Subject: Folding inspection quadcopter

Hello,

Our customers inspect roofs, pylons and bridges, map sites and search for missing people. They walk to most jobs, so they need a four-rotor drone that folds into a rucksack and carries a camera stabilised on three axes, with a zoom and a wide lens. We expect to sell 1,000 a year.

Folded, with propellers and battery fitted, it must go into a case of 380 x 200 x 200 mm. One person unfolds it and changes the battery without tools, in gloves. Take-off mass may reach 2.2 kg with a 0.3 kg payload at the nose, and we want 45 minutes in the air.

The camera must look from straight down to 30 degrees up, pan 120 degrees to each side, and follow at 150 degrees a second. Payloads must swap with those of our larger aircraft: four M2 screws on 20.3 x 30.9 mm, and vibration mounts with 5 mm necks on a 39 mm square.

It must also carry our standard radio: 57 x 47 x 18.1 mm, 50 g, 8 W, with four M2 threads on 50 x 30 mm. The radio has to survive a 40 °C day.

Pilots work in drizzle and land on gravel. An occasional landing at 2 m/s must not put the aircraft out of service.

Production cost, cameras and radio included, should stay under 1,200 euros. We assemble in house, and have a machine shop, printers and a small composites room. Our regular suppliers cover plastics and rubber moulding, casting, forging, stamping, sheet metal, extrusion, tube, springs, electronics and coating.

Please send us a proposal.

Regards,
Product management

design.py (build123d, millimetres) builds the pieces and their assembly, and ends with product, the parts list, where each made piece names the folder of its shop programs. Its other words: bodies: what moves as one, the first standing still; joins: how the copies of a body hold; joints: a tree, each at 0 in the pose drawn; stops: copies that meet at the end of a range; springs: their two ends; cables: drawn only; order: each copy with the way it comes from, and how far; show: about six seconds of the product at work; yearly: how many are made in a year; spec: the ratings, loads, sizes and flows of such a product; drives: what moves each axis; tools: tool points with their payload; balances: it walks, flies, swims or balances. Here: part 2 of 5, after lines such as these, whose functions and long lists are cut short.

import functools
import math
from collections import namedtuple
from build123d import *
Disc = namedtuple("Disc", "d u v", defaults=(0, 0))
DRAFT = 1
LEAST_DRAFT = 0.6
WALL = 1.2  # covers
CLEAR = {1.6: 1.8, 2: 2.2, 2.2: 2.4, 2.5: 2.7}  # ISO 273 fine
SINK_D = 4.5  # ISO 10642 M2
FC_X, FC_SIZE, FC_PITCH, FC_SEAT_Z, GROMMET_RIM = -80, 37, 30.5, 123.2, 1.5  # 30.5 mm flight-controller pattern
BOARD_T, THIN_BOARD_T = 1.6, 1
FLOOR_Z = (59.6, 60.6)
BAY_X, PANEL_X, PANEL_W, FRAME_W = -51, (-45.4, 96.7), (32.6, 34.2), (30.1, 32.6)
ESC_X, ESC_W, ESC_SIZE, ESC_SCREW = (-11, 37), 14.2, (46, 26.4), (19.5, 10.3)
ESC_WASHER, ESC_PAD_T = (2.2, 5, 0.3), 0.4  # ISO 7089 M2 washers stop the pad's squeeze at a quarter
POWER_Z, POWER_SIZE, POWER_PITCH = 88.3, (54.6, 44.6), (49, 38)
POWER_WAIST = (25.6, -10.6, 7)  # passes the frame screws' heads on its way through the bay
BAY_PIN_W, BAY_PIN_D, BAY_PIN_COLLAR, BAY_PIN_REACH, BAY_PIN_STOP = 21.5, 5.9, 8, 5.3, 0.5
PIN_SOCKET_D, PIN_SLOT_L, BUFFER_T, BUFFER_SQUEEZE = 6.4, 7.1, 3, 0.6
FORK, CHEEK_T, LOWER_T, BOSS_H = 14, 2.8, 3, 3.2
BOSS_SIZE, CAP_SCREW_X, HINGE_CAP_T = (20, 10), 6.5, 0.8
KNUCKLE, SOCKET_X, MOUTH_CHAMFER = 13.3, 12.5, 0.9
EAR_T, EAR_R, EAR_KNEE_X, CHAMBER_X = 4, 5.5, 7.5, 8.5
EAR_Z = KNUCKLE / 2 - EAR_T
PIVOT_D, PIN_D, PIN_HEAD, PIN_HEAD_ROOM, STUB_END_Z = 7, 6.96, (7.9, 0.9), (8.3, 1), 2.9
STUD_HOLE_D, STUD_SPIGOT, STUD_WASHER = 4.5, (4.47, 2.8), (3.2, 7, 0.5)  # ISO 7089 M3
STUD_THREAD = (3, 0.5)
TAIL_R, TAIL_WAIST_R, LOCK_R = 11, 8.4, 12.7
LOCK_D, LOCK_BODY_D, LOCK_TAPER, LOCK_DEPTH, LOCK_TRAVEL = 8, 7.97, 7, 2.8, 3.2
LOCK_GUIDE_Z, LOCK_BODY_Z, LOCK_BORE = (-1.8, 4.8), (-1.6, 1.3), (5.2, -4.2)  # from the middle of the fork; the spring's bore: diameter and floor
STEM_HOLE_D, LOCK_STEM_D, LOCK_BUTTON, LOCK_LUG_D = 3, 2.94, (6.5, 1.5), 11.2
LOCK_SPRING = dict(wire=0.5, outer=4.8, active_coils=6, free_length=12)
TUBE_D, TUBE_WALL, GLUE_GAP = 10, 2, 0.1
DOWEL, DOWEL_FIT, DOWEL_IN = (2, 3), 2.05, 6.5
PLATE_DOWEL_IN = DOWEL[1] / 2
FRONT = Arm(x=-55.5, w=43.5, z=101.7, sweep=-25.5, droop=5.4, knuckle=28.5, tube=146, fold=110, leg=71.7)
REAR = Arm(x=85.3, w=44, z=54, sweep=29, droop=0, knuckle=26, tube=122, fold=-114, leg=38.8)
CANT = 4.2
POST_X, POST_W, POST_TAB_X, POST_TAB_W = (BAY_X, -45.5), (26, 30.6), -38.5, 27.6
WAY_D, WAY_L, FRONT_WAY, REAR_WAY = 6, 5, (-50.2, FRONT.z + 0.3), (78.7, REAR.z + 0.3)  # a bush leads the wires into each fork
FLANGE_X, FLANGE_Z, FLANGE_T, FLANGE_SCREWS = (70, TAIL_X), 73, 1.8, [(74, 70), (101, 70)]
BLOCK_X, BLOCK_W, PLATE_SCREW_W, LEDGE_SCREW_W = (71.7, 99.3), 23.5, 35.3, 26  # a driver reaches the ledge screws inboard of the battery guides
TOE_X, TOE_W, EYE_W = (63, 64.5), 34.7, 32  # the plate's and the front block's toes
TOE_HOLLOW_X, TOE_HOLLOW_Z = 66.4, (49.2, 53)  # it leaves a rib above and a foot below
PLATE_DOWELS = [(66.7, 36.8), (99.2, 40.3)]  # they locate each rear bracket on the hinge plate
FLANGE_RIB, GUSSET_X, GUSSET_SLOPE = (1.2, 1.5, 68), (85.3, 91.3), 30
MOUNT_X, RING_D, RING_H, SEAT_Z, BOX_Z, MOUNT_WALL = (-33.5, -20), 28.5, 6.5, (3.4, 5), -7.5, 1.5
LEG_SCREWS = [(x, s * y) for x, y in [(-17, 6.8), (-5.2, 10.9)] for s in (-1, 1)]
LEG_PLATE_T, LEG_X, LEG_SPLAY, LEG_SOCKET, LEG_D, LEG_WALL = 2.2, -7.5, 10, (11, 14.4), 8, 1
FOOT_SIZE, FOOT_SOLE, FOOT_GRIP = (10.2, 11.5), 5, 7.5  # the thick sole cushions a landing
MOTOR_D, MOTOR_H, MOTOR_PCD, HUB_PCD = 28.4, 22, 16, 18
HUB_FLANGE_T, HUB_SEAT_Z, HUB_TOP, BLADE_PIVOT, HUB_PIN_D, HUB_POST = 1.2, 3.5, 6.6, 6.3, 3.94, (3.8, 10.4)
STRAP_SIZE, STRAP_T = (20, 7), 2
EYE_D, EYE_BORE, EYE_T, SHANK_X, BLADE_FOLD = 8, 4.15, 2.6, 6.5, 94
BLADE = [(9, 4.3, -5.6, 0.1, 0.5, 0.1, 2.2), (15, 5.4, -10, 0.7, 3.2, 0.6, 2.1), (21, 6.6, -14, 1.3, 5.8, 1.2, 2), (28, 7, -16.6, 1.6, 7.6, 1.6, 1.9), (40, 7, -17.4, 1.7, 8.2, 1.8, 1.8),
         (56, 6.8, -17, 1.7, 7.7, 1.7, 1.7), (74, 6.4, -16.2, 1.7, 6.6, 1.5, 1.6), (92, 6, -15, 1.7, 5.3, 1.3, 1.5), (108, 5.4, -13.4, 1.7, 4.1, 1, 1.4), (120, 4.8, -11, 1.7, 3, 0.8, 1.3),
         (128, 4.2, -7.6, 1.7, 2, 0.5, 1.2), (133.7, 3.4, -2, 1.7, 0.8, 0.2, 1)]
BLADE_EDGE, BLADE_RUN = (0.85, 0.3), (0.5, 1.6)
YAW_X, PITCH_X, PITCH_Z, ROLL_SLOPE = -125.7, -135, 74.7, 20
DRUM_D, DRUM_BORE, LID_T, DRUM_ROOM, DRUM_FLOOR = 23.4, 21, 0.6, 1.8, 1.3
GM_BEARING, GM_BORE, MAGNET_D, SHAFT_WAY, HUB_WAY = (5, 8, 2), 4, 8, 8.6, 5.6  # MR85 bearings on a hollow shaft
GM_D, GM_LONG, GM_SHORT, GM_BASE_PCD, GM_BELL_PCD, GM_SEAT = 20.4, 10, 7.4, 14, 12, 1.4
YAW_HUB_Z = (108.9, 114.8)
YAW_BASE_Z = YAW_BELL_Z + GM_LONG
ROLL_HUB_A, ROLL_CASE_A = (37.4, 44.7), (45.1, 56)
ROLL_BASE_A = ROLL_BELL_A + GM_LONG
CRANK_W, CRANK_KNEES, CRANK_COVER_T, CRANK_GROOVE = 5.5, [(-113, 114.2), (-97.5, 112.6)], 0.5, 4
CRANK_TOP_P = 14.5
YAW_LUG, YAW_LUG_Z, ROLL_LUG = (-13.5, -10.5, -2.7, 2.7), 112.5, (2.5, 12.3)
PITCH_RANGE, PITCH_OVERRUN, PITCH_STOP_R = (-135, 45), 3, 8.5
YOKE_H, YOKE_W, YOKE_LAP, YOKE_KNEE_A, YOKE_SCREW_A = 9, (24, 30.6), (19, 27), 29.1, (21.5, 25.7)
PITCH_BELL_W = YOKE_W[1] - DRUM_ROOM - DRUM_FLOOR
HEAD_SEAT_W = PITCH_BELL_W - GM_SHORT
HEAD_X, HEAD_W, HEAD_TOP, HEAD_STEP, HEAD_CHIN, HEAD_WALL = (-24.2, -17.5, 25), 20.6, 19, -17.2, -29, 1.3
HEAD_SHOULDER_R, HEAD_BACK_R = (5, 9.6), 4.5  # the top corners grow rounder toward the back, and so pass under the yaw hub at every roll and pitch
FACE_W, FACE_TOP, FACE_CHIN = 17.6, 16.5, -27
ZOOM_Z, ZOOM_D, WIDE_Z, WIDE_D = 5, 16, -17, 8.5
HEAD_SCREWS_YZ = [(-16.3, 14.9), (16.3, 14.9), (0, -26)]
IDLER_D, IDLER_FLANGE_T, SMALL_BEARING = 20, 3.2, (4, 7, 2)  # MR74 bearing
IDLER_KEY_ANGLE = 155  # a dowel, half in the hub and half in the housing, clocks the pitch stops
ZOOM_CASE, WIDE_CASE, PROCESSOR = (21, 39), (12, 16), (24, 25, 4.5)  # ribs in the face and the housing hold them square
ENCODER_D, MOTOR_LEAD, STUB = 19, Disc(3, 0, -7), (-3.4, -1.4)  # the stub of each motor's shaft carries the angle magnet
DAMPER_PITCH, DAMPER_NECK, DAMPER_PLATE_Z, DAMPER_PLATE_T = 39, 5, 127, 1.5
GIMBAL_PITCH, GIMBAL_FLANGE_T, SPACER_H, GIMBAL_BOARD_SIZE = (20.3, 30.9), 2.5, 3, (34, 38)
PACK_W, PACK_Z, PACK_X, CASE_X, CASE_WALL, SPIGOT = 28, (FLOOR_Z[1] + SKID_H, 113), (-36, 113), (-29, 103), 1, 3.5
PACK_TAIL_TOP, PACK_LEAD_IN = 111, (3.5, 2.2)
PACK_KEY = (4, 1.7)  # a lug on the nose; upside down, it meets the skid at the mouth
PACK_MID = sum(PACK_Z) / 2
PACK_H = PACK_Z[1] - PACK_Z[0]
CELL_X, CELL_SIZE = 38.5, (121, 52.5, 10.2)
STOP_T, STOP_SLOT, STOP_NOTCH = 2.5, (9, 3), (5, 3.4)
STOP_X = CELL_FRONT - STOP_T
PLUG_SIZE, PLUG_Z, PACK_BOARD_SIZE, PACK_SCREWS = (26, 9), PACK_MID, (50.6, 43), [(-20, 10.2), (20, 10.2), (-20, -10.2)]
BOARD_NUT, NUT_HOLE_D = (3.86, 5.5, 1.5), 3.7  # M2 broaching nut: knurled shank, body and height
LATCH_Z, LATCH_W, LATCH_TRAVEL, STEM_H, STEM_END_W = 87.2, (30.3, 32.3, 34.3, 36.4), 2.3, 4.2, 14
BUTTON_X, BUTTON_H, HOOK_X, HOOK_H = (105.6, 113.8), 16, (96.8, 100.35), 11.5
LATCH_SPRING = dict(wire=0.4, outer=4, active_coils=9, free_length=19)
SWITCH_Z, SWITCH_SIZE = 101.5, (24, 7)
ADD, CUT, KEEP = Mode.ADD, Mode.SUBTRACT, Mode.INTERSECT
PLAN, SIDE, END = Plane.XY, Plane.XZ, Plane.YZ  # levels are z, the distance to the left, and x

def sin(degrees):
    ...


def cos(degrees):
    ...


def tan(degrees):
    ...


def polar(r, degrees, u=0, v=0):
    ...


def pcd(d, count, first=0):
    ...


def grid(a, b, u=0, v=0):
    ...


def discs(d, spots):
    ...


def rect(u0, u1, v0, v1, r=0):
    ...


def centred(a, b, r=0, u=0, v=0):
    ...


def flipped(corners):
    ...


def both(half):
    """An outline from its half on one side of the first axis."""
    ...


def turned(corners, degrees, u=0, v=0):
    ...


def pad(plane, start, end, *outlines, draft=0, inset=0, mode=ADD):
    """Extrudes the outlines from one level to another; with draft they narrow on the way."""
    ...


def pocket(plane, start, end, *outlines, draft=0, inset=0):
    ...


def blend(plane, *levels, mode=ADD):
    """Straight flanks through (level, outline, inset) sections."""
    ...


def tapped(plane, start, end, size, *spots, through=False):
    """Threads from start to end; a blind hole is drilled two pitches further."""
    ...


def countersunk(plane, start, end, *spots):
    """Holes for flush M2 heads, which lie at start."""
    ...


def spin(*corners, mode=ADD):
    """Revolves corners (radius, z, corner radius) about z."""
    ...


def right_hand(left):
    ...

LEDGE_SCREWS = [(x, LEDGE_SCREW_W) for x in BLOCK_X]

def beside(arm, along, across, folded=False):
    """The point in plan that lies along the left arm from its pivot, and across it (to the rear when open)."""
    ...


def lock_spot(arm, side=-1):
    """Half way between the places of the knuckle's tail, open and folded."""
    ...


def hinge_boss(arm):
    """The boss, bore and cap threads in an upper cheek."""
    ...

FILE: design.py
@functools.cache
def make_rear_left_bracket():
    low, high, inner, face = REAR.z - FORK / 2, REAR.z + FORK / 2, FRAME_W[1], KNUCKLE / 2
    (front, back), lock, deck = BLOCK_X, lock_spot(REAR), high + CHEEK_T
    panel_room = [(FLANGE_X[0] - 1.5, -36.6), (FLANGE_X[0], -inner - FLANGE_T - 0.3)]
    open_stop = [beside(REAR, along, face) for along in (9.3, 11)]
    fold_stop = [beside(REAR, along, -face, True) for along in (11.3, 16.2, 20.2)]
    (rib_t, rib_out, rib_z), boss_w, flange_w = FLANGE_RIB, REAR.w + BOSS_SIZE[1] / 2, inner + FLANGE_T
    with BuildPart() as bracket:
        pad(SIDE, inner, flange_w, [(FLANGE_X[0], high), (FLANGE_X[1], high), (FLANGE_X[1], FLANGE_Z, 1), (FLANGE_X[0], FLANGE_Z, 4)])
        pad(PLAN, high, deck, [*panel_room, (FLANGE_X[0], -inner), (FLANGE_X[1], -inner), (FLANGE_X[1], -37, 3), (92.5, -57, 9), (77, -57, 9), (FLANGE_X[0] - 1.5, -41, 4)])
        pad(PLAN, low, high, [(front - 3.2, -BLOCK_W, 1.5), (front + 2.8, -BLOCK_W, 1.5), *fold_stop[:2]],
            [(back - 2.5, -BLOCK_W, 1.5), (back + 3.2, -BLOCK_W, 1.5), (back + 3.2, -40, 3), *open_stop[::-1], (back - 2.5, -44.5, 5)])
        pad(PLAN, low, REAR.z, [(front, -TOE_W), *fold_stop[1:], (TOE_X[1], -TOE_W, 1)])
        pocket(SIDE, TOE_W, REAR.w, rect(60, TOE_HOLLOW_X, *TOE_HOLLOW_Z, 1.6))
        pocket(PLAN, low, FLOOR_Z[0] - 5, rect(60, 110, -inner + 0.6, 0))
        pad(PLAN, REAR.z + LOCK_GUIDE_Z[0], high, Disc(LOCK_LUG_D, *lock))
        pad(PLAN, REAR.z + LOCK_GUIDE_Z[0], high, [(front + 1, WAY_L - EYE_W), (back - 2.4, WAY_L - EYE_W), (back - 2.4, lock[1] - 5), (lock[0], lock[1] - 5), (lock[0], -EYE_W), (front + 1, -EYE_W)])
        pad(PLAN, REAR_WAY[1] - WAY_D / 2 - 1.3, high, rect(front + 1, REAR_WAY[0] + WAY_D / 2 + 1.3, -EYE_W, WAY_L - EYE_W))
        pocket(PLAN, FLOOR_Z[0], high, rect(60, 110, -inner, 0))
        pocket(PLAN, FLOOR_Z[0], high, [(60, 0), (60, panel_room[0][1]), *panel_room, (FLANGE_X[0], 0)])
        pad(END, *GUSSET_X, [(1 - boss_w, deck), (1 - boss_w, deck + BOSS_H), (-boss_w, deck + BOSS_H), (-boss_w - BOSS_H / tan(GUSSET_SLOPE), deck)])
        pad(PLAN, deck, rib_z, rect(REAR.x - rib_t / 2, REAR.x + rib_t / 2, -flange_w - rib_out, -flange_w))
        hinge_boss(REAR)
        pocket(PLAN, low, REAR.z + LOCK_GUIDE_Z[1], Disc(LOCK_D, *lock))
        pocket(PLAN, low, low + PLATE_DOWEL_IN, *discs(DOWEL_FIT, flipped(PLATE_DOWELS)))
        pocket(SIDE, inner, flange_w, *discs(CLEAR[2], FLANGE_SCREWS))
        pocket(SIDE, EYE_W - WAY_L, EYE_W, Disc(WAY_D, *REAR_WAY))
        tapped(PLAN, low, low + 5.8, 2, *[(x, -PLATE_SCREW_W) for x in BLOCK_X])
        tapped(PLAN, FLOOR_Z[0], FLOOR_Z[0] - 5, 2, *flipped(LEDGE_SCREWS), through=True)
    return bracket.part


def make_rear_right_bracket():
    return right_hand(make_rear_left_bracket())


def make_hinge_plate():
    """The lower cheek of both rear hinges."""
    with BuildPart() as plate:
        pad(PLAN, 0, LOWER_T, both([(74, 22, 6), (67.8, 31, 2), (67.8, TOE_W, 1), (TOE_X[0], TOE_W, 1), (TOE_X[0], 40.5, 2), (78, 57, 9), (92.5, 57, 9), (103.5, 40, 4), (103.5, 31, 3), (97, 22, 6)]))
        pocket(PLAN, 0, LOWER_T, rect(78.5, 92.5, -28, 28, 5), *discs(CLEAR[2], both([(x, PLATE_SCREW_W) for x in BLOCK_X])), *discs(DOWEL_FIT, both(PLATE_DOWELS)))
        pocket(PLAN, 0, LOWER_T, *discs(STUD_HOLE_D, both([(REAR.x, REAR.w)])), *discs(STEM_HOLE_D, both([lock_spot(REAR)])))
    return plate.part


def make_hinge_cap():
    with BuildPart() as cap:
        pad(PLAN, 0, HINGE_CAP_T, centred(*BOSS_SIZE, 3.5), inset=0.6)
        pocket(PLAN, 0, HINGE_CAP_T, Disc(3), Disc(CLEAR[1.6], -CAP_SCREW_X), Disc(CLEAR[1.6], CAP_SCREW_X))
    return cap.part


PIN_L, STUD_L = FORK / 2 + CHEEK_T + BOSS_H - PIN_HEAD_ROOM[1] - STUB_END_Z, FORK / 2 - STUB_END_Z
LEAD_IN = 0.3


def make_hinge_pin():
    """Drops in from above; the hinge cap keeps its head down."""
    with BuildPart() as pin:
        spin((0, 0), (PIN_D / 2 - LEAD_IN, 0), (PIN_D / 2, LEAD_IN), (PIN_D / 2, PIN_L), (PIN_HEAD[0] / 2, PIN_L), (PIN_HEAD[0] / 2, PIN_L + PIN_HEAD[1]), (0, PIN_L + PIN_HEAD[1]))
    return pin.part


def make_hinge_stud():
    """Drops in ahead of the pin; a screw from below draws its shoulder, at z = 0, onto the lower cheek."""
    r, spigot, deep = PIN_D / 2, STUD_SPIGOT[0] / 2, STUD_SPIGOT[1]
    with BuildPart() as stud:
        spin((0, -deep), (spigot - LEAD_IN, -deep), (spigot, LEAD_IN - deep), (spigot, 0), (r, 0), (r, STUD_L - LEAD_IN), (r - LEAD_IN, STUD_L), (0, STUD_L))
        pocket(PLAN, -deep, STUD_L, Disc(STUD_THREAD[0]))
    return stud.part


LOCK_TIP_Z, LOCK_BUTTON_Z = -EAR_Z - LOCK_DEPTH, -FORK / 2 - LOWER_T - LOCK_TRAVEL


def lock_taper(z):
    """The seated lock pin's diameter at a level."""
    return LOCK_BODY_D - 2 * (LOCK_BODY_Z[0] - z) * tan(LOCK_TAPER)


def make_lock_pin():
    """Drawn seated, with z = 0 in the middle of the fork."""
    (shoulder, top), (bore, floor), body, stem, end = LOCK_BODY_Z, LOCK_BORE, LOCK_BODY_D / 2, LOCK_STEM_D / 2, LOCK_BUTTON_Z - LOCK_BUTTON[1]
    with BuildPart() as pin:
        spin((0, end), (DOWEL[0] / 2, end), (DOWEL[0] / 2, LOCK_BUTTON_Z), (stem, LOCK_BUTTON_Z), (stem, LOCK_TIP_Z), (lock_taper(LOCK_TIP_Z) / 2, LOCK_TIP_Z), (body, shoulder),
             (body, top - LEAD_IN), (body - LEAD_IN, top), (bore / 2, top), (bore / 2, floor), (0, floor))
    return pin.part


def make_lock_bush():
    """Closes the lock pin's bore in a front bracket, and guides the pin's stem."""
    r = LOCK_BODY_D / 2
    with BuildPart() as bush:
        spin((STEM_HOLE_D / 2, 0), (r, 0), (r, LOWER_T - LEAD_IN), (r - LEAD_IN, LOWER_T), (STEM_HOLE_D / 2, LOWER_T))
    return bush.part


def make_lock_button():
    """Bonded against the shoulder of the pin's stem."""
    with BuildPart() as button:
        pad(PLAN, 0, LOCK_BUTTON[1], Disc(LOCK_BUTTON[0]))
        pocket(PLAN, 0, LOCK_BUTTON[1], Disc(DOWEL_FIT))
    return button.part


BAY_PIN_SHOULDER = PACK_X[0] - BUFFER_T + BUFFER_SQUEEZE - POST_X[1] - BOARD_T
BAY_PIN_L = PACK_X[0] + BAY_PIN_REACH - POST_X[1] - BOARD_T
BAY_PIN_SEAT = BAY_PIN_L - 2.2


def make_bay_pin():
    """Stands on the power board, screwed through it into the bracket."""
    r, collar = BAY_PIN_D / 2, BAY_PIN_COLLAR / 2
    with BuildPart() as pin:
        spin((CLEAR[2] / 2, 0), (collar, 0), (collar, BAY_PIN_SHOULDER), (r, BAY_PIN_SHOULDER), (r, BAY_PIN_L - 1.2), (r - 0.6, BAY_PIN_L), (2, BAY_PIN_L),
             (2, BAY_PIN_SEAT), (CLEAR[2] / 2, BAY_PIN_SEAT))
    return pin.part


LOCK_SEAT_Z = (LOCK_BORE[1], LOCK_GUIDE_Z[1])
LOCK_FITTED = LOCK_SEAT_Z[1] - LOCK_SEAT_Z[0]
LATCH_FITTED = STEM_END_W - WALL / 2


def coil(spring, length):
    with BuildPart() as tube:
        pad(PLAN, 0, length, Disc(spring["outer"]))
        pocket(PLAN, 0, length, Disc(spring["outer"] - 2 * spring["wire"]))
    return tube.part


def make_lock_spring():
    return coil(LOCK_SPRING, LOCK_FITTED)


def make_latch_spring():
    return coil(LATCH_SPRING, LATCH_FITTED)


# ---------------------------------------------------------------- arms
def across(outline, half):
    """Pads an outline in x and z to both sides of the parting plane."""
    for s in (-1, 1):
        pad(SIDE, 0, s * half, outline, draft=LEAST_DRAFT)


def socket_plane(arm):
    """Square to the tube, where its end lies in the knuckle."""
    return Plane((SOCKET_X, 0, 0), x_dir=(0, 1, 0), z_dir=(cos(arm.droop), 0, -sin(arm.droop)))


def tongue_window(x0, x1, z0, z1):
    """The C-shaped opening in the flanks of knuckles and mounts; its tongue points from x0 to x1."""
    z, reach = (z0 + z1) / 2, x0 + 0.62 * (x1 - x0)
    return [(x0, z0, 0.8), (x1, z0, 1.2), (x1, z1, 1.2), (x0, z1, 0.8), (x0, z + 2, 0.8), (reach, z + 2, 1.9), (reach, z - 2, 1.9), (x0, z - 2, 0.8)]


KNUCKLE_WAY, KNUCKLE_GROMMET_X = 5.2, (CHAMBER_X, 11.5)  # for the cables


def knuckle(arm):
    half, bore, length, far = KNUCKLE / 2, socket_plane(arm), arm.knuckle - SOCKET_X, 2 * arm.knuckle
    lock_angle, wide = 180 - abs(arm.fold) / 2, half + 1.5
    lean = lambda corners: turned(corners, -arm.droop, SOCKET_X, 0)
    with BuildPart() as plan:
        pad(PLAN, -2 * half, 0, both([(-TAIL_R - 1, wide), polar(TAIL_R, lock_angle + 8), (*polar(TAIL_WAIST_R, lock_angle + 13), 1), (-1, half, 8), (far, half)]))
        pad(PLAN, 0, 2 * half, both([(-EAR_R, EAR_R, EAR_R - 0.1), (0.5, EAR_R), (EAR_KNEE_X, half), (far, half)]))
        with BuildPart(mode=KEEP):
            spin((0, -half - 0.1), (TAIL_R - 0.9, -half - 0.1), (TAIL_R, 0.8 - half), (TAIL_R, 2 * half), (0, 2 * half))
            pad(PLAN, -2 * half, 2 * half, rect(0, far, -wide, wide))
    with BuildPart() as part:
        mouth = lean([(length, -half, 0.5), (length, half, 0.5)])
        pad(SIDE, -wide, wide, [(-TAIL_R - 1, -half), *([(SOCKET_X - 1, -half)] if arm.droop else []), *mouth, *([(SOCKET_X + 1, half)] if arm.droop else []), (-TAIL_R - 1, half)])
        add(plan.part, mode=KEEP)
        pocket(SIDE, -wide, wide, rect(-TAIL_R - 4, CHAMBER_X, -EAR_Z, EAR_Z, 1.5))
        for s in (-1, 1):
            pocket(PLAN, -EAR_Z, -half, Disc(lock_taper(-EAR_Z) + 0.01, *polar(LOCK_R, s * lock_angle)), draft=LOCK_TAPER)
            pocket(SIDE, s * half, s * (half - 0.6), lean(tongue_window(3.6, -1.4, -4.8, 4.8)), lean(rect(length - 8, length - 1.5, -4.8, 4.8, 1.5)))
            pocket(END, EAR_KNEE_X + 0.5, SOCKET_X - 1.5, [(s * (half + 0.5), half + 0.5), (s * (half - 1.4), half + 0.5), (s * (half + 0.5), half - 1.4)])  # clears the fork's corners
            pocket(Plane(bore.origin, bore.z_dir, bore.y_dir), -wide, wide, [(length - MOUTH_CHAMFER - 0.1, s * (half + 0.1)), (length + 0.1, s * (half + 0.1)), (length + 0.1, s * (half - MOUTH_CHAMFER - 0.1))])
        pocket(END, CHAMBER_X - 1, arm.knuckle + 1, Disc(KNUCKLE_WAY))
        pocket(bore, 0, length + 1, Disc(TUBE_D + GLUE_GAP))
        pocket(bore, 0, -1.3, Disc(TUBE_D + GLUE_GAP), draft=59)
        pocket(bore, length - 0.3, length + 0.2, Disc(TUBE_D + GLUE_GAP), draft=-45)
        pocket(PLAN, half, -half, Disc(PIVOT_D))
        pocket(Plane(bore.origin, bore.z_dir, bore.y_dir), 0, -half - 1, Disc(DOWEL_FIT, DOWEL_IN))
    return part.part


def make_front_knuckle():
    return knuckle(FRONT)


def make_rear_knuckle():
    return knuckle(REAR)


def dowel_holes(arm, cant):
    """Where along the tube each dowel enters, and from which side."""
    return [(DOWEL_IN, (0, 0, -1)), (arm.tube - DOWEL_IN, (0, sin(cant), -cos(cant)))]


def arm_tube(arm, cant):
    with BuildPart() as tube:
        pad(END, 0, arm.tube, Disc(TUBE_D))
        pocket(END, 0, arm.tube, Disc(TUBE_D - 2 * TUBE_WALL))
        for x, way in dowel_holes(arm, cant):
            pocket(Plane((x, 0, 0), (1, 0, 0), way), 0, TUBE_D, Disc(DOWEL_FIT))
    return tube.part


def make_front_left_tube():
    return arm_tube(FRONT, -CANT)


def make_front_right_tube():
    return arm_tube(FRONT, CANT)


def make_rear_left_tube():
    return arm_tube(REAR, CANT)


def make_rear_right_tube():
    return arm_tube(REAR, -CANT)


MOUNT_BOX = both([(MOUNT_X[1], 9.2, 2.5), (-2.6, 14, 2.5)])
MOUNT_ROOM = both([(MOUNT_X[1] + MOUNT_WALL, 7.8, 1), (-4, 12.2, 1)])
MOTOR_SCREWS = pcd(MOTOR_PCD, 4, 45)
MOUNT_WINDOW, MOUNT_WINDOW_W = tongue_window(-8, -15, -5.2, 3), 8.5
LEG_THREAD = 4.3


def make_motor_mount(drilled=True):
    half, (mouth, shoulder) = KNUCKLE / 2, MOUNT_X
    with BuildPart() as mount:
        for z in (-half, half):
            with BuildPart():
                pad(PLAN, 0, z, rect(mouth, shoulder + 2, -half, half, 0.8), draft=LEAST_DRAFT)
                pad(END, mouth, shoulder + 2, centred(KNUCKLE + 0.1, KNUCKLE + 0.1, 1.8), mode=KEEP)
        pad(PLAN, 0, RING_H, Disc(RING_D), MOUNT_BOX, draft=DRAFT)
        pad(PLAN, 0, BOX_Z, MOUNT_BOX, draft=DRAFT)
        pocket(PLAN, RING_H, SEAT_Z[1], Disc(RING_D - 2 * MOUNT_WALL), draft=DRAFT)
        with BuildPart(mode=CUT):
            pad(PLAN, 0, SEAT_Z[0], Disc(RING_D - 2 * MOUNT_WALL), draft=DRAFT)
            pocket(PLAN, 0, SEAT_Z[0], MOUNT_BOX, draft=-DRAFT)
            pad(PLAN, BOX_Z, SEAT_Z[0], MOUNT_ROOM, rect(-6, 0, -9.3, 9.3), draft=LEAST_DRAFT)
            pocket(PLAN, BOX_Z, SEAT_Z[0], *discs(3.9, LEG_SCREWS), draft=-LEAST_DRAFT)
        pocket(PLAN, SEAT_Z[0], SEAT_Z[1], Disc(9), rect(-12.4, -8, -2.6, 2.6, 1.5), *discs(CLEAR[2.5], MOTOR_SCREWS), *[turned(centred(3, 4.4, 1.4, 10), a) for a in (0, 80, -80)])
        pocket(END, shoulder, mouth - 1, Disc(TUBE_D + GLUE_GAP - 0.04), draft=-LEAST_DRAFT / 4)
        pocket(END, mouth + 0.4, mouth - 0.2, Disc(TUBE_D + GLUE_GAP), draft=-45)
        pocket(END, shoulder, shoulder + 3, Disc(6.4))
        for s in (-1, 1):
            pocket(SIDE, s * MOUNT_WINDOW_W, s * 15, MOUNT_WINDOW, draft=-DRAFT)
            pocket(PLAN, -half + 3.5, -half, Disc(2, shoulder - DOWEL_IN, s * half), draft=-DRAFT)
        if drilled:
            tapped(PLAN, BOX_Z, BOX_Z + LEG_THREAD, 1.6, *LEG_SCREWS)
            pocket(PLAN, 0, -half, Disc(DOWEL_FIT, shoulder - DOWEL_IN))
    return mount.part


LEG_PLANE = Plane((LEG_X, 0, BOX_Z - LEG_PLATE_T), x_dir=(cos(LEG_SPLAY), 0, sin(LEG_SPLAY)), z_dir=(sin(LEG_SPLAY), 0, -cos(LEG_SPLAY)))
LEG_START, LEG_LIP = 0.5, (-2.3, -0.8, -5)

def make_leg_socket(drilled=True):
    under, (outer, length), back = BOX_Z - LEG_PLATE_T, LEG_SOCKET, MOUNT_X[1] + 0.2
    with BuildPart() as socket:
        across([(back - 1, under), (LEG_LIP[1], under, 0.6), (LEG_LIP[1], LEG_LIP[2], 0.4), (LEG_LIP[0], LEG_LIP[2], 0.4), (LEG_LIP[0], BOX_Z), (back - 1, BOX_Z)], 14)
        pad(PLAN, under - 1, 0, both([(back, 9.1, 2.5), (-2.8, 13.8, 2.5), (-2.4, 8.5), (0, 8.5)]), mode=KEEP)
        pad(LEG_PLANE, -1.1, length, Disc(outer + 0.2), draft=LEAST_DRAFT)
        across([(back + 2.5, under + 1), (back + 2.5, under - 12.3, 6), (LEG_X - 2, under - 13.3), (LEG_X - 3, under + 1)], 1.2)
        pocket(LEG_PLANE, LEG_START, length + 1, Disc(LEG_D + GLUE_GAP - 0.04), draft=-LEAST_DRAFT / 4)
        pocket(LEG_PLANE, length - 0.4, length + 0.1, Disc(LEG_D + GLUE_GAP), draft=-45)
        pocket(LEG_PLANE, -4, LEG_START, Disc(4.5), draft=-DRAFT)
        if drilled:
            pocket(PLAN, under, BOX_Z, *discs(CLEAR[1.6], LEG_SCREWS))
    return socket.part


def leg_tube(arm):
    with BuildPart() as tube:
        pad(PLAN, 0, arm.leg, Disc(LEG_D))
        pocket(PLAN, 0, arm.leg, Disc(LEG_D - 2 * LEG_WALL))
    return tube.part


def make_front_leg():
    return leg_tube(FRONT)


def make_rear_leg():
    return leg_tube(REAR)


def make_foot():
    """The leg's end lies at z = 0."""
    (d, h), grip = FOOT_SIZE, FOOT_GRIP
    with BuildPart() as foot:
        spin((0, FOOT_SOLE), (d / 2 - 0.1, FOOT_SOLE, 1.2), (d / 2, FOOT_SOLE - h), (grip / 2, FOOT_SOLE - h), (grip / 2, 0), (0, 0))
    return foot.part


# ---------------------------------------------------------------- propellers
HUB_SCREWS = pcd(HUB_PCD, 4, 45)
BLADE_SPOTS = [(s * BLADE_PIVOT, 0) for s in (1, -1)]
BLADE_Z = HUB_SEAT_Z + EYE_T / 2


def make_propeller_hub():
    x = HUB_PCD / 2 * cos(45)
    with BuildPart() as hub:
        pad(PLAN, 0, HUB_FLANGE_T, centred(2 * x + 5, 2 * x + 5, 2.5))
        pad(PLAN, HUB_FLANGE_T, HUB_SEAT_Z, centred(2 * x + 5, 6.4, 2.5))
        pad(PLAN, HUB_FLANGE_T, HUB_TOP, centred(*HUB_POST, 0.5))
        pad(PLAN, HUB_SEAT_Z, HUB_TOP, *discs(HUB_PIN_D, BLADE_SPOTS))
        pocket(PLAN, 0, HUB_FLANGE_T, *discs(CLEAR[2], HUB_SCREWS))
        pocket(PLAN, 0, 2, Disc(4.1))  # takes the motor's shaft as a pilot
        tapped(PLAN, HUB_TOP, 0, 2, *BLADE_SPOTS, through=True)
    return hub.part


def make_propeller_strap():
    with BuildPart() as strap:
        pad(PLAN, 0, STRAP_T, centred(*STRAP_SIZE, 3.2))
        pocket(PLAN, 0, STRAP_T, Disc(3))
        countersunk(PLAN, STRAP_T, 0, *BLADE_SPOTS)
    return strap.part


def camber_point(station, t, lift=0):
    """The point t of the way from the leading edge, on the camber line (lift 0), the back (1) or the face (-1)."""
    x, lead, trail, rise, drop, camber, thick = station
    chord, (least, edge) = lead - trail, BLADE_EDGE
    nose, tail = (max(1 - part * chord / run, 0)**2 for part, run in zip((t, 1 - t), BLADE_RUN))
    fullness = lift and lift * ((least + (thick - least) * sin(180 * t**0.6)) * math.sqrt(1 - nose) - (least - edge) * tail)
    return Vector(x, lead + (trail - lead) * t, rise - drop * t + 4 * camber * t * (1 - t) + fullness / 2)


CHORD_STEPS = [sin(90 * k / 16)**2 for k in range(17)]
BLADE_ROOT = (SHANK_X - 1, EYE_D / 2 - 0.3, -EYE_D / 2 + 0.3, 0, 0, 0, EYE_T - 0.3)


def aerofoil(station):
    """One curve from the trailing edge along the face, round the nose and along the back."""
    back, face = ([camber_point(station, t, lift) for t in CHORD_STEPS] for lift in (1, -1))
    skin = face[:0:-1] + back
    return Face(Wire([Edge.make_spline(skin, parameters=list(range(len(skin)))), Edge.make_line(back[-1], face[-1])]))


@functools.cache
def make_anticlockwise_blade():
    with BuildPart() as blade:
        loft([aerofoil(station) for station in (BLADE_ROOT, *BLADE)])
        pad(PLAN, -EYE_T / 2, EYE_T / 2, both([(-EYE_D / 2, EYE_D / 2, EYE_D / 2), (SHANK_X, EYE_D / 2), (SHANK_X + 5, 2.2, 2)]))
        pocket(PLAN, -EYE_T / 2, EYE_T / 2, Disc(EYE_BORE))
    return blade.part


def make_clockwise_blade():
    return right_hand(make_anticlockwise_blade())


# ---------------------------------------------------------------- gimbal
ROLL_PLANE = Plane((PITCH_X, 0, PITCH_Z), x_dir=(0, 1, 0), z_dir=(cos(ROLL_SLOPE), 0, sin(ROLL_SLOPE)))
BASE_SCREWS, BELL_SCREWS = pcd(GM_BASE_PCD, 3, 90), pcd(GM_BELL_PCD, 3, 90)
GIMBAL_SPOTS = grid(*GIMBAL_PITCH)


def on_roll(a, p):
    """x and z of the point at a along the roll axis and p above it."""
    return turned([(a, p)], ROLL_SLOPE, PITCH_X, PITCH_Z)[0]


def drum(plane, back, rim, u=0):
    """Hollows a hub that takes a motor's bell: a room for screws and cable behind its floor, a cup in front."""
    way = math.copysign(1, rim - back)
    pocket(plane, back, back + way * DRUM_ROOM, Disc(DRUM_BORE, u))
    pocket(plane, back + way * (DRUM_ROOM + DRUM_FLOOR), rim, Disc(GM_D + 0.1, u))
    pocket(plane, back, rim, Disc(HUB_WAY, u), *discs(CLEAR[1.6], [(a + u, b) for a, b in BELL_SCREWS]))


def make_gimbal_base():
    top, seat = DAMPER_PLATE_Z, YAW_BASE_Z
    with BuildPart() as base:
        pad(PLAN, YAW_HUB_Z[1] + 0.5, top, Disc(DRUM_D))
        pad(PLAN, top - GIMBAL_FLANGE_T, top, centred(GIMBAL_PITCH[0] + 5, GIMBAL_PITCH[1] + 5, 2.5))
        pad(PLAN, YAW_LUG_Z, top, rect(*YAW_LUG, 0.5))
        pocket(PLAN, YAW_LUG_Z, YAW_HUB_Z[1] + 0.5, Disc(DRUM_D + 0.8))
        pocket(PLAN, YAW_HUB_Z[1], seat, Disc(DRUM_BORE))
        pocket(PLAN, seat + GM_SEAT, top, Disc(DRUM_BORE))
        pocket(PLAN, seat, top, Disc(SHAFT_WAY), MOTOR_LEAD, *discs(CLEAR[1.6], BASE_SCREWS))
        tapped(PLAN, top, top - GIMBAL_FLANGE_T, 2, *GIMBAL_SPOTS, through=True)
    return base.part


def make_damper_plate():
    with BuildPart() as plate:
        pad(PLAN, 0, DAMPER_PLATE_T, centred(DAMPER_PITCH + 9, DAMPER_PITCH + 9, 4.5))
        pocket(PLAN, 0, DAMPER_PLATE_T, Disc(18), *discs(DAMPER_NECK, grid(DAMPER_PITCH, DAMPER_PITCH)), *discs(CLEAR[2], GIMBAL_SPOTS))
    return plate.part


CRANK_BACK = [*CRANK_KNEES, on_roll(ROLL_CASE_A[1], CRANK_TOP_P), on_roll(ROLL_CASE_A[1], 0)]
CRANK_STEP_X = -96
CRANK_HOLE_D, CRANK_HOLES = 1.5, [(-110, 112), (-97.8, 105.1), on_roll(49.6, -9.3)]


def make_yaw_arm(drilled=True):
    (low, high), (front, back) = YAW_HUB_Z, ROLL_CASE_A
    seat = ROLL_BASE_A + GM_SEAT
    with BuildPart() as arm:
        pad(SIDE, -CRANK_W, CRANK_W, [(YAW_X, low), (-112, low), (*on_roll(front - ROLL_LUG[0], 18), 4), on_roll(front - ROLL_LUG[0], ROLL_LUG[1]), on_roll(front, ROLL_LUG[1]), on_roll(front, 0),
                                       *CRANK_BACK[:1:-1], CRANK_BACK[1], CRANK_BACK[0], (YAW_X, CRANK_BACK[0][1])])
        pad(PLAN, low, high, Disc(DRUM_D, YAW_X))
        pad(ROLL_PLANE, front, back, Disc(DRUM_D))
        drum(PLAN, low, high, YAW_X)
        pocket(ROLL_PLANE, front, ROLL_BASE_A, Disc(DRUM_BORE))
        pocket(ROLL_PLANE, seat, back, Disc(DRUM_BORE))
        pocket(ROLL_PLANE, front, back, Disc(SHAFT_WAY), MOTOR_LEAD._replace(v=-MOTOR_LEAD.v), *discs(CLEAR[1.6], flipped(BASE_SCREWS)))  # no screw's head stands in the leads' way
        groove = CRANK_GROOVE / 2
        pocket(PLAN, low + 0.9, high, rect(YAW_X + 7.8, -86, -groove, groove, 1.6))  # cable way
        pocket(PLAN, low - 3, high, rect(CRANK_STEP_X, -80, -groove, groove, 1.6))
        pocket(ROLL_PLANE, seat, back, rect(-groove, groove, 0, CRANK_TOP_P + 4))
        if drilled:
            pocket(SIDE, -DRUM_D, DRUM_D, *discs(CRANK_HOLE_D, CRANK_HOLES))
    return arm.part


def crank_cover_path():
    """The cover's inner face in x and z, from the yaw hub to below the roll motor."""
    return [(CRANK_BACK[0][0] + 0.3, CRANK_BACK[0][1] - 0.03), *CRANK_BACK[1:3], on_roll(ROLL_CASE_A[1], -DRUM_D / 2)]


def make_crank_cover():
    path, t = crank_cover_path(), CRANK_COVER_T
    with BuildPart() as cover:
        with BuildSketch(SIDE):
            with BuildLine():
                FilletPolyline(*path, radius=t)
                offset(amount=t, side=Side.LEFT)
            make_face()
        extrude(amount=DRUM_D / 2, both=True)
        with BuildPart(mode=KEEP):
            pad(ROLL_PLANE, 0, 70, Disc(DRUM_D), rect(-CRANK_W, CRANK_W, 0, 40))
    return cover.part


def make_drum_lid():
    with BuildPart() as lid:
        pad(PLAN, 0, LID_T, Disc(DRUM_D))
    return lid.part


YOKE_SCREWS = [(a, 0) for a in YOKE_SCREW_A]


def make_yoke_bridge():
    """x runs along the roll axis from the pitch axis."""
    (front, back), (inner, outer) = ROLL_HUB_A, YOKE_W
    with BuildPart() as bridge:
        pad(PLAN, -YOKE_H / 2, YOKE_H / 2, both([(front, 0), (front, 16), (YOKE_KNEE_A + 0.4, inner, 3), (YOKE_LAP[0], inner), YOKE_LAP, (YOKE_KNEE_A, YOKE_LAP[1]), (YOKE_KNEE_A, outer + LID_T), (back, 15.6, 2)])[1:])
        pad(END, front, back, Disc(DRUM_D))
        drum(END, front, back)
        pocket(END, front, front + DRUM_ROOM, rect(-15.5, 15.5, -1.6, 1.6, 1.55))  # cable ways
        for s in (-1, 1):
            tapped(SIDE, s * YOKE_LAP[1], s * inner, 1.6, *YOKE_SCREWS, through=True)
    return bridge.part


def keyhole(plane, start, end, inset=0, mode=ADD):
    pad(plane, start, end, Disc(DRUM_D), rect(0, YOKE_KNEE_A - 0.05, -YOKE_H / 2, YOKE_H / 2, 0.3 + 2.3 * bool(inset)), inset=inset, mode=mode)


YOKE_WIRE = Disc(3, 15.5)


def make_yoke_arm():
    """z runs outward along the pitch axis; the same arm serves both sides."""
    inner, outer = YOKE_W
    with BuildPart() as arm:
        keyhole(PLAN, inner, outer)
        keyhole(PLAN, outer - DRUM_ROOM, outer, (DRUM_D - DRUM_BORE) / 2, CUT)
        pocket(PLAN, inner, YOKE_LAP[1], rect(YOKE_LAP[0] - 0.1, 40, -10, 10))
        pocket(PLAN, inner, PITCH_BELL_W, Disc(GM_D + 0.1))
        pocket(PLAN, inner, outer, Disc(HUB_WAY), YOKE_WIRE, *discs(CLEAR[1.6], pcd(GM_BELL_PCD, 3, 180) + YOKE_SCREWS))
    return arm.part


def make_yoke_lid():
    with BuildPart() as lid:
        keyhole(PLAN, 0, LID_T)
    return lid.part


HEAD_BOSS_R, HEAD_THREAD = 2, 4.3
HEAD_LOBE_X, CHIN_R, ZOOM_FIN_X = (1, 7.6), 18, 9
IDLER_KEY = polar(IDLER_D / 2, IDLER_KEY_ANGLE)


def head_outline(w, top, chin, top_r, chin_r):
    return [(-w, chin, chin_r), (w, chin, chin_r), (w, top, top_r), (-w, top, top_r)]


@functools.cache
def head_form(inside):
    """The camera housing as a solid about the pitch axis, or the room in it."""
    _, front, back = HEAD_X
    w, side, draft = (HEAD_WALL, 1.9, 1.4) if inside else (0, 0, 0.8)
    with BuildPart() as lobe:
        pad(END, front, HEAD_LOBE_X[1] + 3, head_outline(HEAD_W - side - 0.02, 0, HEAD_CHIN + w, 0.5, CHIN_R - w), draft=draft)
        pad(SIDE, -30, 30, [(front, HEAD_CHIN - 2), (HEAD_LOBE_X[0] - 1.1 - 1.15 * w, HEAD_CHIN - 2), (HEAD_LOBE_X[1] + 2.2 - 1.15 * w, HEAD_STEP + 4), (HEAD_LOBE_X[1] + 2.2 - 1.15 * w, 1), (front, 1)], mode=KEEP)
    with BuildPart() as form:
        blend(END, *[(x, head_outline(HEAD_W - side, HEAD_TOP - w, HEAD_STEP + w, r - w, 7 - w), (x - front) * tan(draft)) for x, r in zip((front, back - w), HEAD_SHOULDER_R)])
        fillet(form.faces().sort_by(Axis.X)[-1].edges(), HEAD_BACK_R - w)
        add(lobe.part)
    return form.part


def make_camera_housing(machined=True):
    _, front, back = HEAD_X
    ends = lambda v: (v - math.copysign(HEAD_BOSS_R, v), v + math.copysign(10, v))  # a boss runs out into the wall
    with BuildPart() as housing:
        add(head_form(False))
        add(head_form(True), mode=CUT)
        with BuildPart():
            for y, z in HEAD_SCREWS_YZ:
                pad(END, front, back - 1 if z > 0 else 4, rect(*(ends(y) if y else (-HEAD_BOSS_R, HEAD_BOSS_R)), *ends(z), HEAD_BOSS_R - 0.1), draft=-0.8)
            for s in (-1, 1):
                pad(END, back - HEAD_WALL - 2, back - 1, rect(-9, 9, s * (PROCESSOR[0] / 2 + 0.08), s * (PROCESSOR[0] / 2 + 1.3)), draft=-0.8)
                pad(END, ZOOM_FIN_X, back - 1, rect(s * (ZOOM_CASE[0] / 2 + 0.2), s * (ZOOM_CASE[0] / 2 + 1.4), PROCESSOR[0] / 2 + 1, HEAD_TOP), draft=-0.8)
            add(head_form(False), mode=KEEP)
        if machined:
            for s in (-1, 1):
                pocket(SIDE, s * HEAD_SEAT_W, s * 25, Disc(DRUM_D + 0.6))
            pocket(SIDE, 25, GM_SEAT - HEAD_SEAT_W, Disc(IDLER_D))
            pocket(SIDE, 25, 0, Disc(DOWEL_FIT, *IDLER_KEY))
            pocket(SIDE, 0, -25, Disc(SHAFT_WAY), MOTOR_LEAD, *discs(CLEAR[1.6], BASE_SCREWS))
            tapped(END, front, front + HEAD_THREAD, 1.6, *HEAD_SCREWS_YZ)
    return housing.part


FACE_SCREW_X = HEAD_X[1] - 2
COLLAR_X = HEAD_X[1] - 1
FACE_RIM, FACE_FRONT = head_outline(HEAD_W, HEAD_TOP, HEAD_CHIN, HEAD_SHOULDER_R[0], CHIN_R), head_outline(FACE_W, FACE_TOP, FACE_CHIN, 4, CHIN_R - 2)
FACE_MID_WALL = (HEAD_X[1], FACE_RIM, 0.7), (HEAD_X[1] - 1.1, FACE_RIM, 0.75), (HEAD_X[0] + WALL / 2, FACE_FRONT, 0.3)
LENSES = [Disc(ZOOM_D, 0, ZOOM_Z), Disc(WIDE_D, 0, WIDE_Z)]


def make_camera_face():
    (face, joint, _), rim, front = HEAD_X, FACE_RIM, FACE_FRONT
    with BuildPart() as cover:
        blend(END, (joint, rim, 0), (joint - 1.2, rim, 0.05), (face, front, 0))
        blend(END, (joint, rim, 1.4), (joint - 1, rim, 1.45), (face + WALL, front, 0.6), mode=CUT)
        with BuildPart():
            pad(END, joint, face, *discs(5.6, HEAD_SCREWS_YZ), draft=-DRAFT)
            pad(END, COLLAR_X, face, Disc(ZOOM_D + 3.4, 0, ZOOM_Z), Disc(WIDE_D + 3, 0, WIDE_Z), draft=-DRAFT)
            pad(END, COLLAR_X, face, rect(-2.6, 2.6, HEAD_SCREWS_YZ[2][1], WIDE_Z), rect(-4, 4, WIDE_Z, WIDE_Z + WIDE_CASE[0] / 2 + 0.6), draft=-DRAFT)
            blend(END, *FACE_MID_WALL, mode=KEEP)
        for w, flat, s in ((8, ZOOM_Z - ZOOM_CASE[0] / 2, -1), (4, WIDE_Z + WIDE_CASE[0] / 2, 1)):
            pad(END, COLLAR_X + 3, face + WALL / 2, rect(-w, w, flat + s * 0.05, flat + s * 1.1), draft=-LEAST_DRAFT)
        for d, _, z in LENSES:
            pocket(END, face, joint, Disc(d + 0.2, 0, z), draft=LEAST_DRAFT)
            pocket(END, face, face + 1.1, Disc(d + 2.4, 0, z), draft=45)
        pocket(END, FACE_SCREW_X, face, *discs(3.3, HEAD_SCREWS_YZ), draft=-DRAFT)
        pocket(END, FACE_SCREW_X, joint, *discs(CLEAR[1.6], HEAD_SCREWS_YZ))
    return cover.part


IDLER_BEARING_Z = IDLER_FLANGE_T - SMALL_BEARING[2]
IDLER_SPIGOT, IDLER_SEAT, IDLER_STUB = IDLER_D - 0.04, SMALL_BEARING[1] + 0.03, SMALL_BEARING[0] - 0.03  # slip fits for retaining compound
IDLER_GAP = PITCH_BELL_W - HEAD_SEAT_W - IDLER_FLANGE_T
IDLER_PIN_T, STOP_SUNK = 2.4, DOWEL[1] / 2
STOP_ARC = 2 * math.degrees(math.asin(DOWEL[0] / 2 / PITCH_STOP_R)) + PITCH_OVERRUN
PIN_STOP = (0, -PITCH_STOP_R)  # this dowel lies on the roll axis, and meets the two in the hub
HUB_STOPS = [polar(PITCH_STOP_R, ROLL_SLOPE + end + math.copysign(STOP_ARC, end)) for end in PITCH_RANGE]


def stop_holes(face, *spots):
    pocket(PLAN, face, face - STOP_SUNK, *discs(DOWEL_FIT, spots))
    pocket(PLAN, face - STOP_SUNK, face - STOP_SUNK - 0.55, *discs(DOWEL_FIT, spots), draft=59)


def make_idler_hub():
    """Closes the camera housing opposite the pitch motor; z runs outward from its seat."""
    spigot, seat = IDLER_SPIGOT / 2, IDLER_SEAT / 2
    with BuildPart() as hub:
        spin((2.8, -2), (spigot - 0.3, -2), (spigot, -1.7), (spigot, 0), (DRUM_D / 2, 0), (DRUM_D / 2, IDLER_FLANGE_T), (seat, IDLER_FLANGE_T), (seat, IDLER_BEARING_Z), (2.8, IDLER_BEARING_Z))
        stop_holes(IDLER_FLANGE_T, *HUB_STOPS)
        pocket(PLAN, -2, IDLER_FLANGE_T, Disc(DOWEL_FIT, *IDLER_KEY))
    return hub.part


def make_idler_pin():
    """Stands in for a motor's bell in the left yoke arm; z runs inward from the arm's floor."""
    stub, flange = IDLER_STUB / 2, IDLER_PIN_T
    with BuildPart() as pin:
        spin((1.3, 0), (GM_D / 2, 0), (GM_D / 2, flange), (stub + 0.4, flange), (stub + 0.4, IDLER_GAP), (stub, IDLER_GAP), (stub, IDLER_GAP + 2.1), (stub - 0.2, IDLER_GAP + 2.3), (1.3, IDLER_GAP + 2.3))
        tapped(PLAN, 0, flange, 1.6, *BELL_SCREWS, through=True)
        stop_holes(flange, PIN_STOP)
    return pin.part


# ---------------------------------------------------------------- battery; y and z are measured from its middle
CASE = centred(2 * PACK_W, PACK_H, 2.4)
SPIGOT_FIT = CASE_WALL + 0.08
PACK_TAIL = rect(-PACK_W, PACK_W, -PACK_H / 2, PACK_TAIL_TOP - PACK_MID, 2.4)
PIN_SOCKETS = [(s * BAY_PIN_W, PLUG_Z - PACK_MID) for s in (-1, 1)]
PACK_SCREW_X = PACK_X[0] + 2.2
STEM_X = (CASE_X[1] + 0.15, PACK_X[1] - WALL - 0.15)
LATCH_V, SWITCH_V, PLUG_V = LATCH_Z - PACK_MID, SWITCH_Z - PACK_MID, PLUG_Z - PACK_MID
STEM_GAP = STEM_H / 2 + 0.15
STEM_SLOTS = [rect(s * (PACK_W - 4), s * (PACK_W + 2), LATCH_V - STEM_GAP, LATCH_V + STEM_GAP) for s in (-1, 1)]
BULKHEAD_T = 0.8


def make_battery_case():
    with BuildPart() as case:
        pad(END, *CASE_X, CASE)
        pocket(END, *CASE_X, CASE, inset=CASE_WALL)
    return case.part


CAP_ROOM, CAP_WALL = centred(2 * PACK_W, PACK_H, 3.6), SPIGOT_FIT + 1.1


def make_battery_nose():
    joint, end, (lead, narrow), (key_wide, key_high) = CASE_X[0], PACK_X[0], PACK_LEAD_IN, PACK_KEY
    socket_floor = end + BAY_PIN_REACH + BAY_PIN_STOP
    webs = [rect(y, math.copysign(PACK_W - CAP_WALL + 0.1, y), z - 3.4, z + 3.4) for y, z in PIN_SOCKETS]
    sockets = [Disc(PIN_SOCKET_D, *PIN_SOCKETS[0]), centred(PIN_SLOT_L, PIN_SOCKET_D, PIN_SOCKET_D / 2, *PIN_SOCKETS[1])]
    with BuildPart() as cap:
        blend(END, (joint, CASE, 0), (end + lead, CASE, 0.06), (end, CASE, narrow))
        pad(END, joint, STOP_X, CASE, draft=LEAST_DRAFT, inset=SPIGOT_FIT)
        pad(END, joint, end + lead, rect(-key_wide / 2, key_wide / 2, PACK_H / 2 - 1, PACK_H / 2 + key_high), draft=DRAFT)
        blend(END, (STOP_X, CAP_ROOM, CAP_WALL), (end + lead, CAP_ROOM, CAP_WALL + 0.08), (end + WALL, CAP_ROOM, CAP_WALL + 0.9), mode=CUT)
        pad(END, joint, end + WALL, *discs(6, PACK_SCREWS), *webs, draft=-LEAST_DRAFT)
        pad(END, joint, end + WALL, *sockets, draft=-LEAST_DRAFT, inset=-1)
        pocket(END, PACK_SCREW_X, end, *discs(4.1, PACK_SCREWS), draft=-DRAFT)
        pocket(END, PACK_SCREW_X, joint, *discs(CLEAR[2], PACK_SCREWS), draft=-LEAST_DRAFT)
        pocket(END, socket_floor, end, *sockets, draft=-LEAST_DRAFT)
        pocket(END, end, end + WALL, centred(PLUG_SIZE[0] + 0.4, PLUG_SIZE[1] + 0.4, 0.5, 0, PLUG_V))
    return cap.part


def make_battery_tail():
    joint, floor, gap = CASE_X[1], PACK_X[1] - WALL, STEM_GAP
    with BuildPart() as cap:
        pad(END, joint, joint + WALL + 0.3, CASE, draft=DRAFT)
        pad(END, joint, PACK_X[1], PACK_TAIL, draft=DRAFT)
        pad(END, joint, joint - SPIGOT, CASE, draft=LEAST_DRAFT, inset=SPIGOT_FIT)
        pocket(END, joint - SPIGOT, joint, CAP_ROOM, draft=LEAST_DRAFT, inset=CAP_WALL)
        pocket(END, joint, floor, [(u, v, 3.6) for u, v, _ in PACK_TAIL], draft=LEAST_DRAFT, inset=CAP_WALL + SPIGOT * tan(LEAST_DRAFT))
        for s in (-1, 1):
            pad(END, floor, joint, rect(-20, 20, LATCH_V + s * gap, LATCH_V + s * (gap + 1.2)), draft=LEAST_DRAFT)
        pocket(END, floor, joint - SPIGOT, *STEM_SLOTS, draft=-LEAST_DRAFT)
        pad(END, floor, joint, rect(-WALL / 2, WALL / 2, LATCH_V - gap - 0.5, LATCH_V + gap + 0.5))
        pocket(END, floor, PACK_X[1], centred(*SWITCH_SIZE, 2, 0, SWITCH_V))
    return cap.part


def make_bulkhead():
    """Keeps the latches in the battery's tail"""
    with BuildPart() as plate:
        pad(PLAN, 0, BULKHEAD_T, centred(2 * PACK_W, PACK_H, 3.6), inset=SPIGOT_FIT + 1.25)
        pocket(PLAN, 0, BULKHEAD_T, centred(8, 6, 1.5, 0, SWITCH_V + 2.5))
    return plate.part


def make_cell_stop():
    """The tabs pass through its slots, and the leads of the button and the thermistor through its notches."""
    (wide, deep), top = STOP_NOTCH, PACK_H / 2 - CASE_WALL - 0.15
    with BuildPart() as plate:
        pad(PLAN, 0, STOP_T, CASE, inset=CASE_WALL + 0.15)
        pocket(PLAN, 0, STOP_T, *[centred(*STOP_SLOT, STOP_SLOT[1] / 2, *at) for cell in CELL_TABS for at in cell], *[centred(wide, 2 * deep, 1, y, top) for y, _ in (SWITCH_PADS, THERMISTOR_PADS)])
    return plate.part


LUG_W = PACK_W - SPIGOT_FIT - 1.25
LATCH_X = sum(STEM_X) / 2


def make_latch():
    """Button, hook and stem in one; turned over, it serves the other side."""
    inner, web, hook, face = LATCH_W
    with BuildPart() as latch:
        for s in (-1, 1):
            pad(PLAN, 0, s * BUTTON_H / 2, rect(*BUTTON_X, inner, face - 0.4, 0.8), draft=DRAFT)
            pad(PLAN, 0, s * HOOK_H / 2, [(HOOK_X[0] - 0.9, inner), (BUTTON_X[0] + 1, inner), (BUTTON_X[0] + 1, web), (HOOK_X[1], web), (HOOK_X[1], hook), (HOOK_X[1] - 0.8, hook), (HOOK_X[0] - 0.9, web - 0.6)], draft=LEAST_DRAFT)
            pocket(PLAN, s * BUTTON_H / 2, s * 1, rect(BUTTON_X[0] + 1.5, BUTTON_X[1] - 1.5, inner + 1.5, face - 1.9, 0.6), draft=DRAFT)
            pad(PLAN, 0, s * STEM_H / 2, rect(*STEM_X, STEM_END_W, inner + 0.5))
            pocket(PLAN, s * STEM_H / 2, s * 0.7, rect(STEM_X[0] + 1.5, STEM_X[1] - 1.5, STEM_END_W + 1.5, LUG_W - 2.6, 0.6), rect(STEM_X[0] + 1.5, STEM_X[1] - 1.5, LUG_W + 0.6, inner - 0.6, 0.6), draft=DRAFT)
            pad(PLAN, s * STEM_H / 2, s * (STEM_H / 2 + 2.5), rect(*STEM_X, LUG_W - 2, LUG_W))
        pad(SIDE, -STEM_END_W, 5 - STEM_END_W, Disc(2.9, LATCH_X))
        pad(SIDE, 0.7 - face, -face, *[centred(5.6, 1, 0, sum(BUTTON_X) / 2, 1.9 * k) for k in range(-3, 4)], draft=20)
        pocket(PLAN, -BUTTON_H / 2, BUTTON_H / 2, *[centred(0.7, 0.8, 0, sum(BUTTON_X) / 2 + s * 1.05, face) for s in (-1, 1)])
    return latch.part


CELL_PAD, CELL_PAD_T = centred(100, 40, 3), 3  # squeezed between the cells and the case


def make_cell_pad():
    with BuildPart() as foam:
        pad(PLAN, 0, CELL_PAD_T, CELL_PAD)
    return foam.part


END_PAD, END_PAD_T = rect(-22, 22, -19, 10, 3), 4  # squeezed between the cells and the bulkhead


def make_end_pad():
    with BuildPart() as foam:
        pad(PLAN, 0, END_PAD_T, END_PAD)
    return foam.part


LINER, LINER_T = centred(CELL_SIZE[0], 4 * CELL_SIZE[2] + 0.4, 0.5), 0.2  # insulates the pouches' edges from the case


def make_cell_liner():
    with BuildPart() as film:
        pad(PLAN, 0, LINER_T, LINER)
    return film.part


# ---------------------------------------------------------------- circuit boards, bare
ESC_HOLES = [(s * ESC_SCREW[0], ESC_SCREW[1]) for s in (-1, 1)]
FC_HOLE_D = 4
PAD_EDGE, PAD_NOTCH = (ESC_SIZE[0] / 2, ESC_SIZE[1] / 2), (ESC_SCREW[0] - 3, ESC_SCREW[1] - 3)
PAD_HALF = [(PAD_EDGE[0], -PAD_EDGE[1], 2), (PAD_EDGE[0], PAD_NOTCH[1], 1), (*PAD_NOTCH, 2), (PAD_NOTCH[0], PAD_EDGE[1], 1)]
THERMAL_PAD = PAD_HALF + [(-u, *rest) for u, *rest in reversed(PAD_HALF)]
# Where the leads meet each board, in its own x and y
PLUG_H, FINE_PLUG_H = 4.3, 2.3  # upright JST SH and SUR
ESC_PHASES, ESC_SUPPLY, ESC_SIGNAL = [(x, 10.6) for x in (-11, 0, 11)], [(-19.8, -4.2), (-19.8, -8.4)], (19.5, -2)
OUTLET_PITCH = 3.4
POWER_OUTLETS = [[(s * (k + 1) * OUTLET_PITCH, -19), (s * k * OUTLET_PITCH, -19)] for k in (3, 1) for s in (-1, 1)]
POWER_PLUGS = {"gimbal": (-13.7, 18.5), "controller": (-2.2, 18.5), "radio": (6.9, 18.5), "fan": (14.8, 18.5)}
FC_PLUGS = {"motors": (16.5, -5), "power": (16.5, 6), "flow": (7.8, -16.5), "usb": (-0.2, -16.5), "light": (-7.8, -16.5), "satellite": (5.5, 16.5), "radio": (-4.5, 16.5), "gimbal": (-16.5, 0)}
GIMBAL_PLUGS = {"yaw": (-13.7, -3.5), "roll": (-13.7, 3.5), "pitch": (13.7, -3.5), "camera": (13.7, 3), "power": (0, -15.7), "serial": (-4, 15.7), "video": (4, 15.7)}
FINE_PLUGS = {"yaw": (-14.6, -10.7), "roll": (-14.6, 10.7), "pitch": (14.6, -10.7), "camera": (14.6, 10.5)}  # JST SUR, for the 36 AWG cores
ANGLE_PADS = (0, -5.6)
CELL_TABS = [[(s * (-1) ** k * 18, (k - 1.5) * CELL_SIZE[2]) for s in (-1, 1)] for k in range(4)]  # minus, plus
TAB_SLOT = (8.4, 1)  # the tabs pass through, and are soldered on the open side
SWITCH_PADS, THERMISTOR_PADS = (19.5, 19.6), (-19.5, 19.6)
BLADE_SLOT, SOCKET_V = (1.4, 6.4), PLUG_Z - POWER_Z
BAY_PINS = [(s * BAY_PIN_W, SOCKET_V) for s in (-1, 1)]


def bare_board(outline, thickness, holes):
    with BuildPart() as board:
        pad(PLAN, 0, thickness, outline)
        pocket(PLAN, 0, thickness, *holes)
    return board.part


def blade_slots(v):
    return [centred(*BLADE_SLOT, BLADE_SLOT[0] / 2, s * POWER_BLADE, v) for s in (-1, 1)]


def make_power_board():
    (w, h), (waist, low, high) = (size / 2 for size in POWER_SIZE), POWER_WAIST
    half = [(w, -h, 2), (w, low - 2, 1), (waist, low, 1.5), (waist, high, 1.5), (w, high + 2, 1), (w, h, 2)]
    return bare_board(half + [(-u, *rest) for u, *rest in reversed(half)], BOARD_T, discs(CLEAR[2], grid(*POWER_PITCH) + BAY_PINS) + blade_slots(SOCKET_V))


def make_speed_controller():
    return bare_board(centred(*ESC_SIZE, 2), BOARD_T, discs(CLEAR[2], ESC_HOLES))

def make_flight_controller():
    return bare_board(centred(FC_SIZE + 3, FC_SIZE + 3, 3), BOARD_T, discs(FC_HOLE_D, grid(FC_PITCH, FC_PITCH)))


def make_gimbal_board():
    return bare_board(centred(*GIMBAL_BOARD_SIZE, 2), THIN_BOARD_T, discs(CLEAR[2], GIMBAL_SPOTS))


def make_angle_board():
    return bare_board(Disc(ENCODER_D), THIN_BOARD_T, [Disc(SHAFT_WAY), *discs(CLEAR[1.6], BASE_SCREWS)])


def make_battery_board():
    tabs = [centred(*TAB_SLOT, TAB_SLOT[1] / 2, *at) for cell in CELL_TABS for at in cell]
    return bare_board(centred(*PACK_BOARD_SIZE, 2), BOARD_T, discs(NUT_HOLE_D, PACK_SCREWS) + blade_slots(PLUG_V) + tabs)


def make_thermal_pad():
    with BuildPart() as sheet:
        pad(PLAN, 0, ESC_PAD_T, THERMAL_PAD)
    return sheet.part


# ---------------------------------------------------------------- bought pieces
def hexagon(across_flats):
    return pcd(across_flats / cos(30), 6)


@functools.cache
def screw(kind, d, length):
    """ISO 4762 cap, ISO 7380 button, ISO 10642 countersunk, ISO 7045 pan and thread-forming pan heads."""
    with BuildPart() as part:
        if kind == "ISO10642":
            spin((0, -length), (d / 2, -length), (d / 2, -(SINK_D - d) / 2), (SINK_D / 2 - 0.02, 0), (0, 0))
            pocket(PLAN, 0, -0.8, hexagon(1.3))
        else:
            head, high, round_off = {("ISO4762", 1.6): (3, 1.6, 0.15), ("ISO4762", 2): (3.8, 2, 0.2), ("ISO4762", 2.5): (4.5, 2.5, 0.25), ("ISO7380", 2.5): (4.7, 1.4, 1.15), ("ISO7380", 3): (5.7, 1.65, 1.4),
                                     ("ISO7045", 2): (4, 1.6, 0.85), ("TAPPING", 2.2): (4.2, 1.8, 0.8)}[kind, d]
            tip = [(0.2, -length), (d / 2, 1.76 - length)] if kind == "TAPPING" else [(d / 2, -length)]
            spin((0, -length), *tip, (d / 2, 0), (head / 2, 0), (head / 2, high, round_off), (0, high))
            pocket(PLAN, high, high - 0.9, *([hexagon(2 if d == 3 else 1.5)] if kind in ("ISO4762", "ISO7380") else [centred(2, 0.5), centred(0.5, 2)]))
    return part.part


@functools.cache
def ring(bore, outer, start, end):
    with BuildPart() as part:
        pad(PLAN, start, end, Disc(outer))
        if bore:
            pocket(PLAN, start, end, Disc(bore))
    return part.part


def block(x, y, z, r=0, threads=()):
    """A cased unit; threads are its tapped M2 holes (x, y, from z, to z)."""
    with BuildPart() as part:
        pad(PLAN, *z, rect(*x, *y, r))
        for u, v, start, end in threads:
            pocket(PLAN, start, end, Disc(2, u, v))
    return part.part
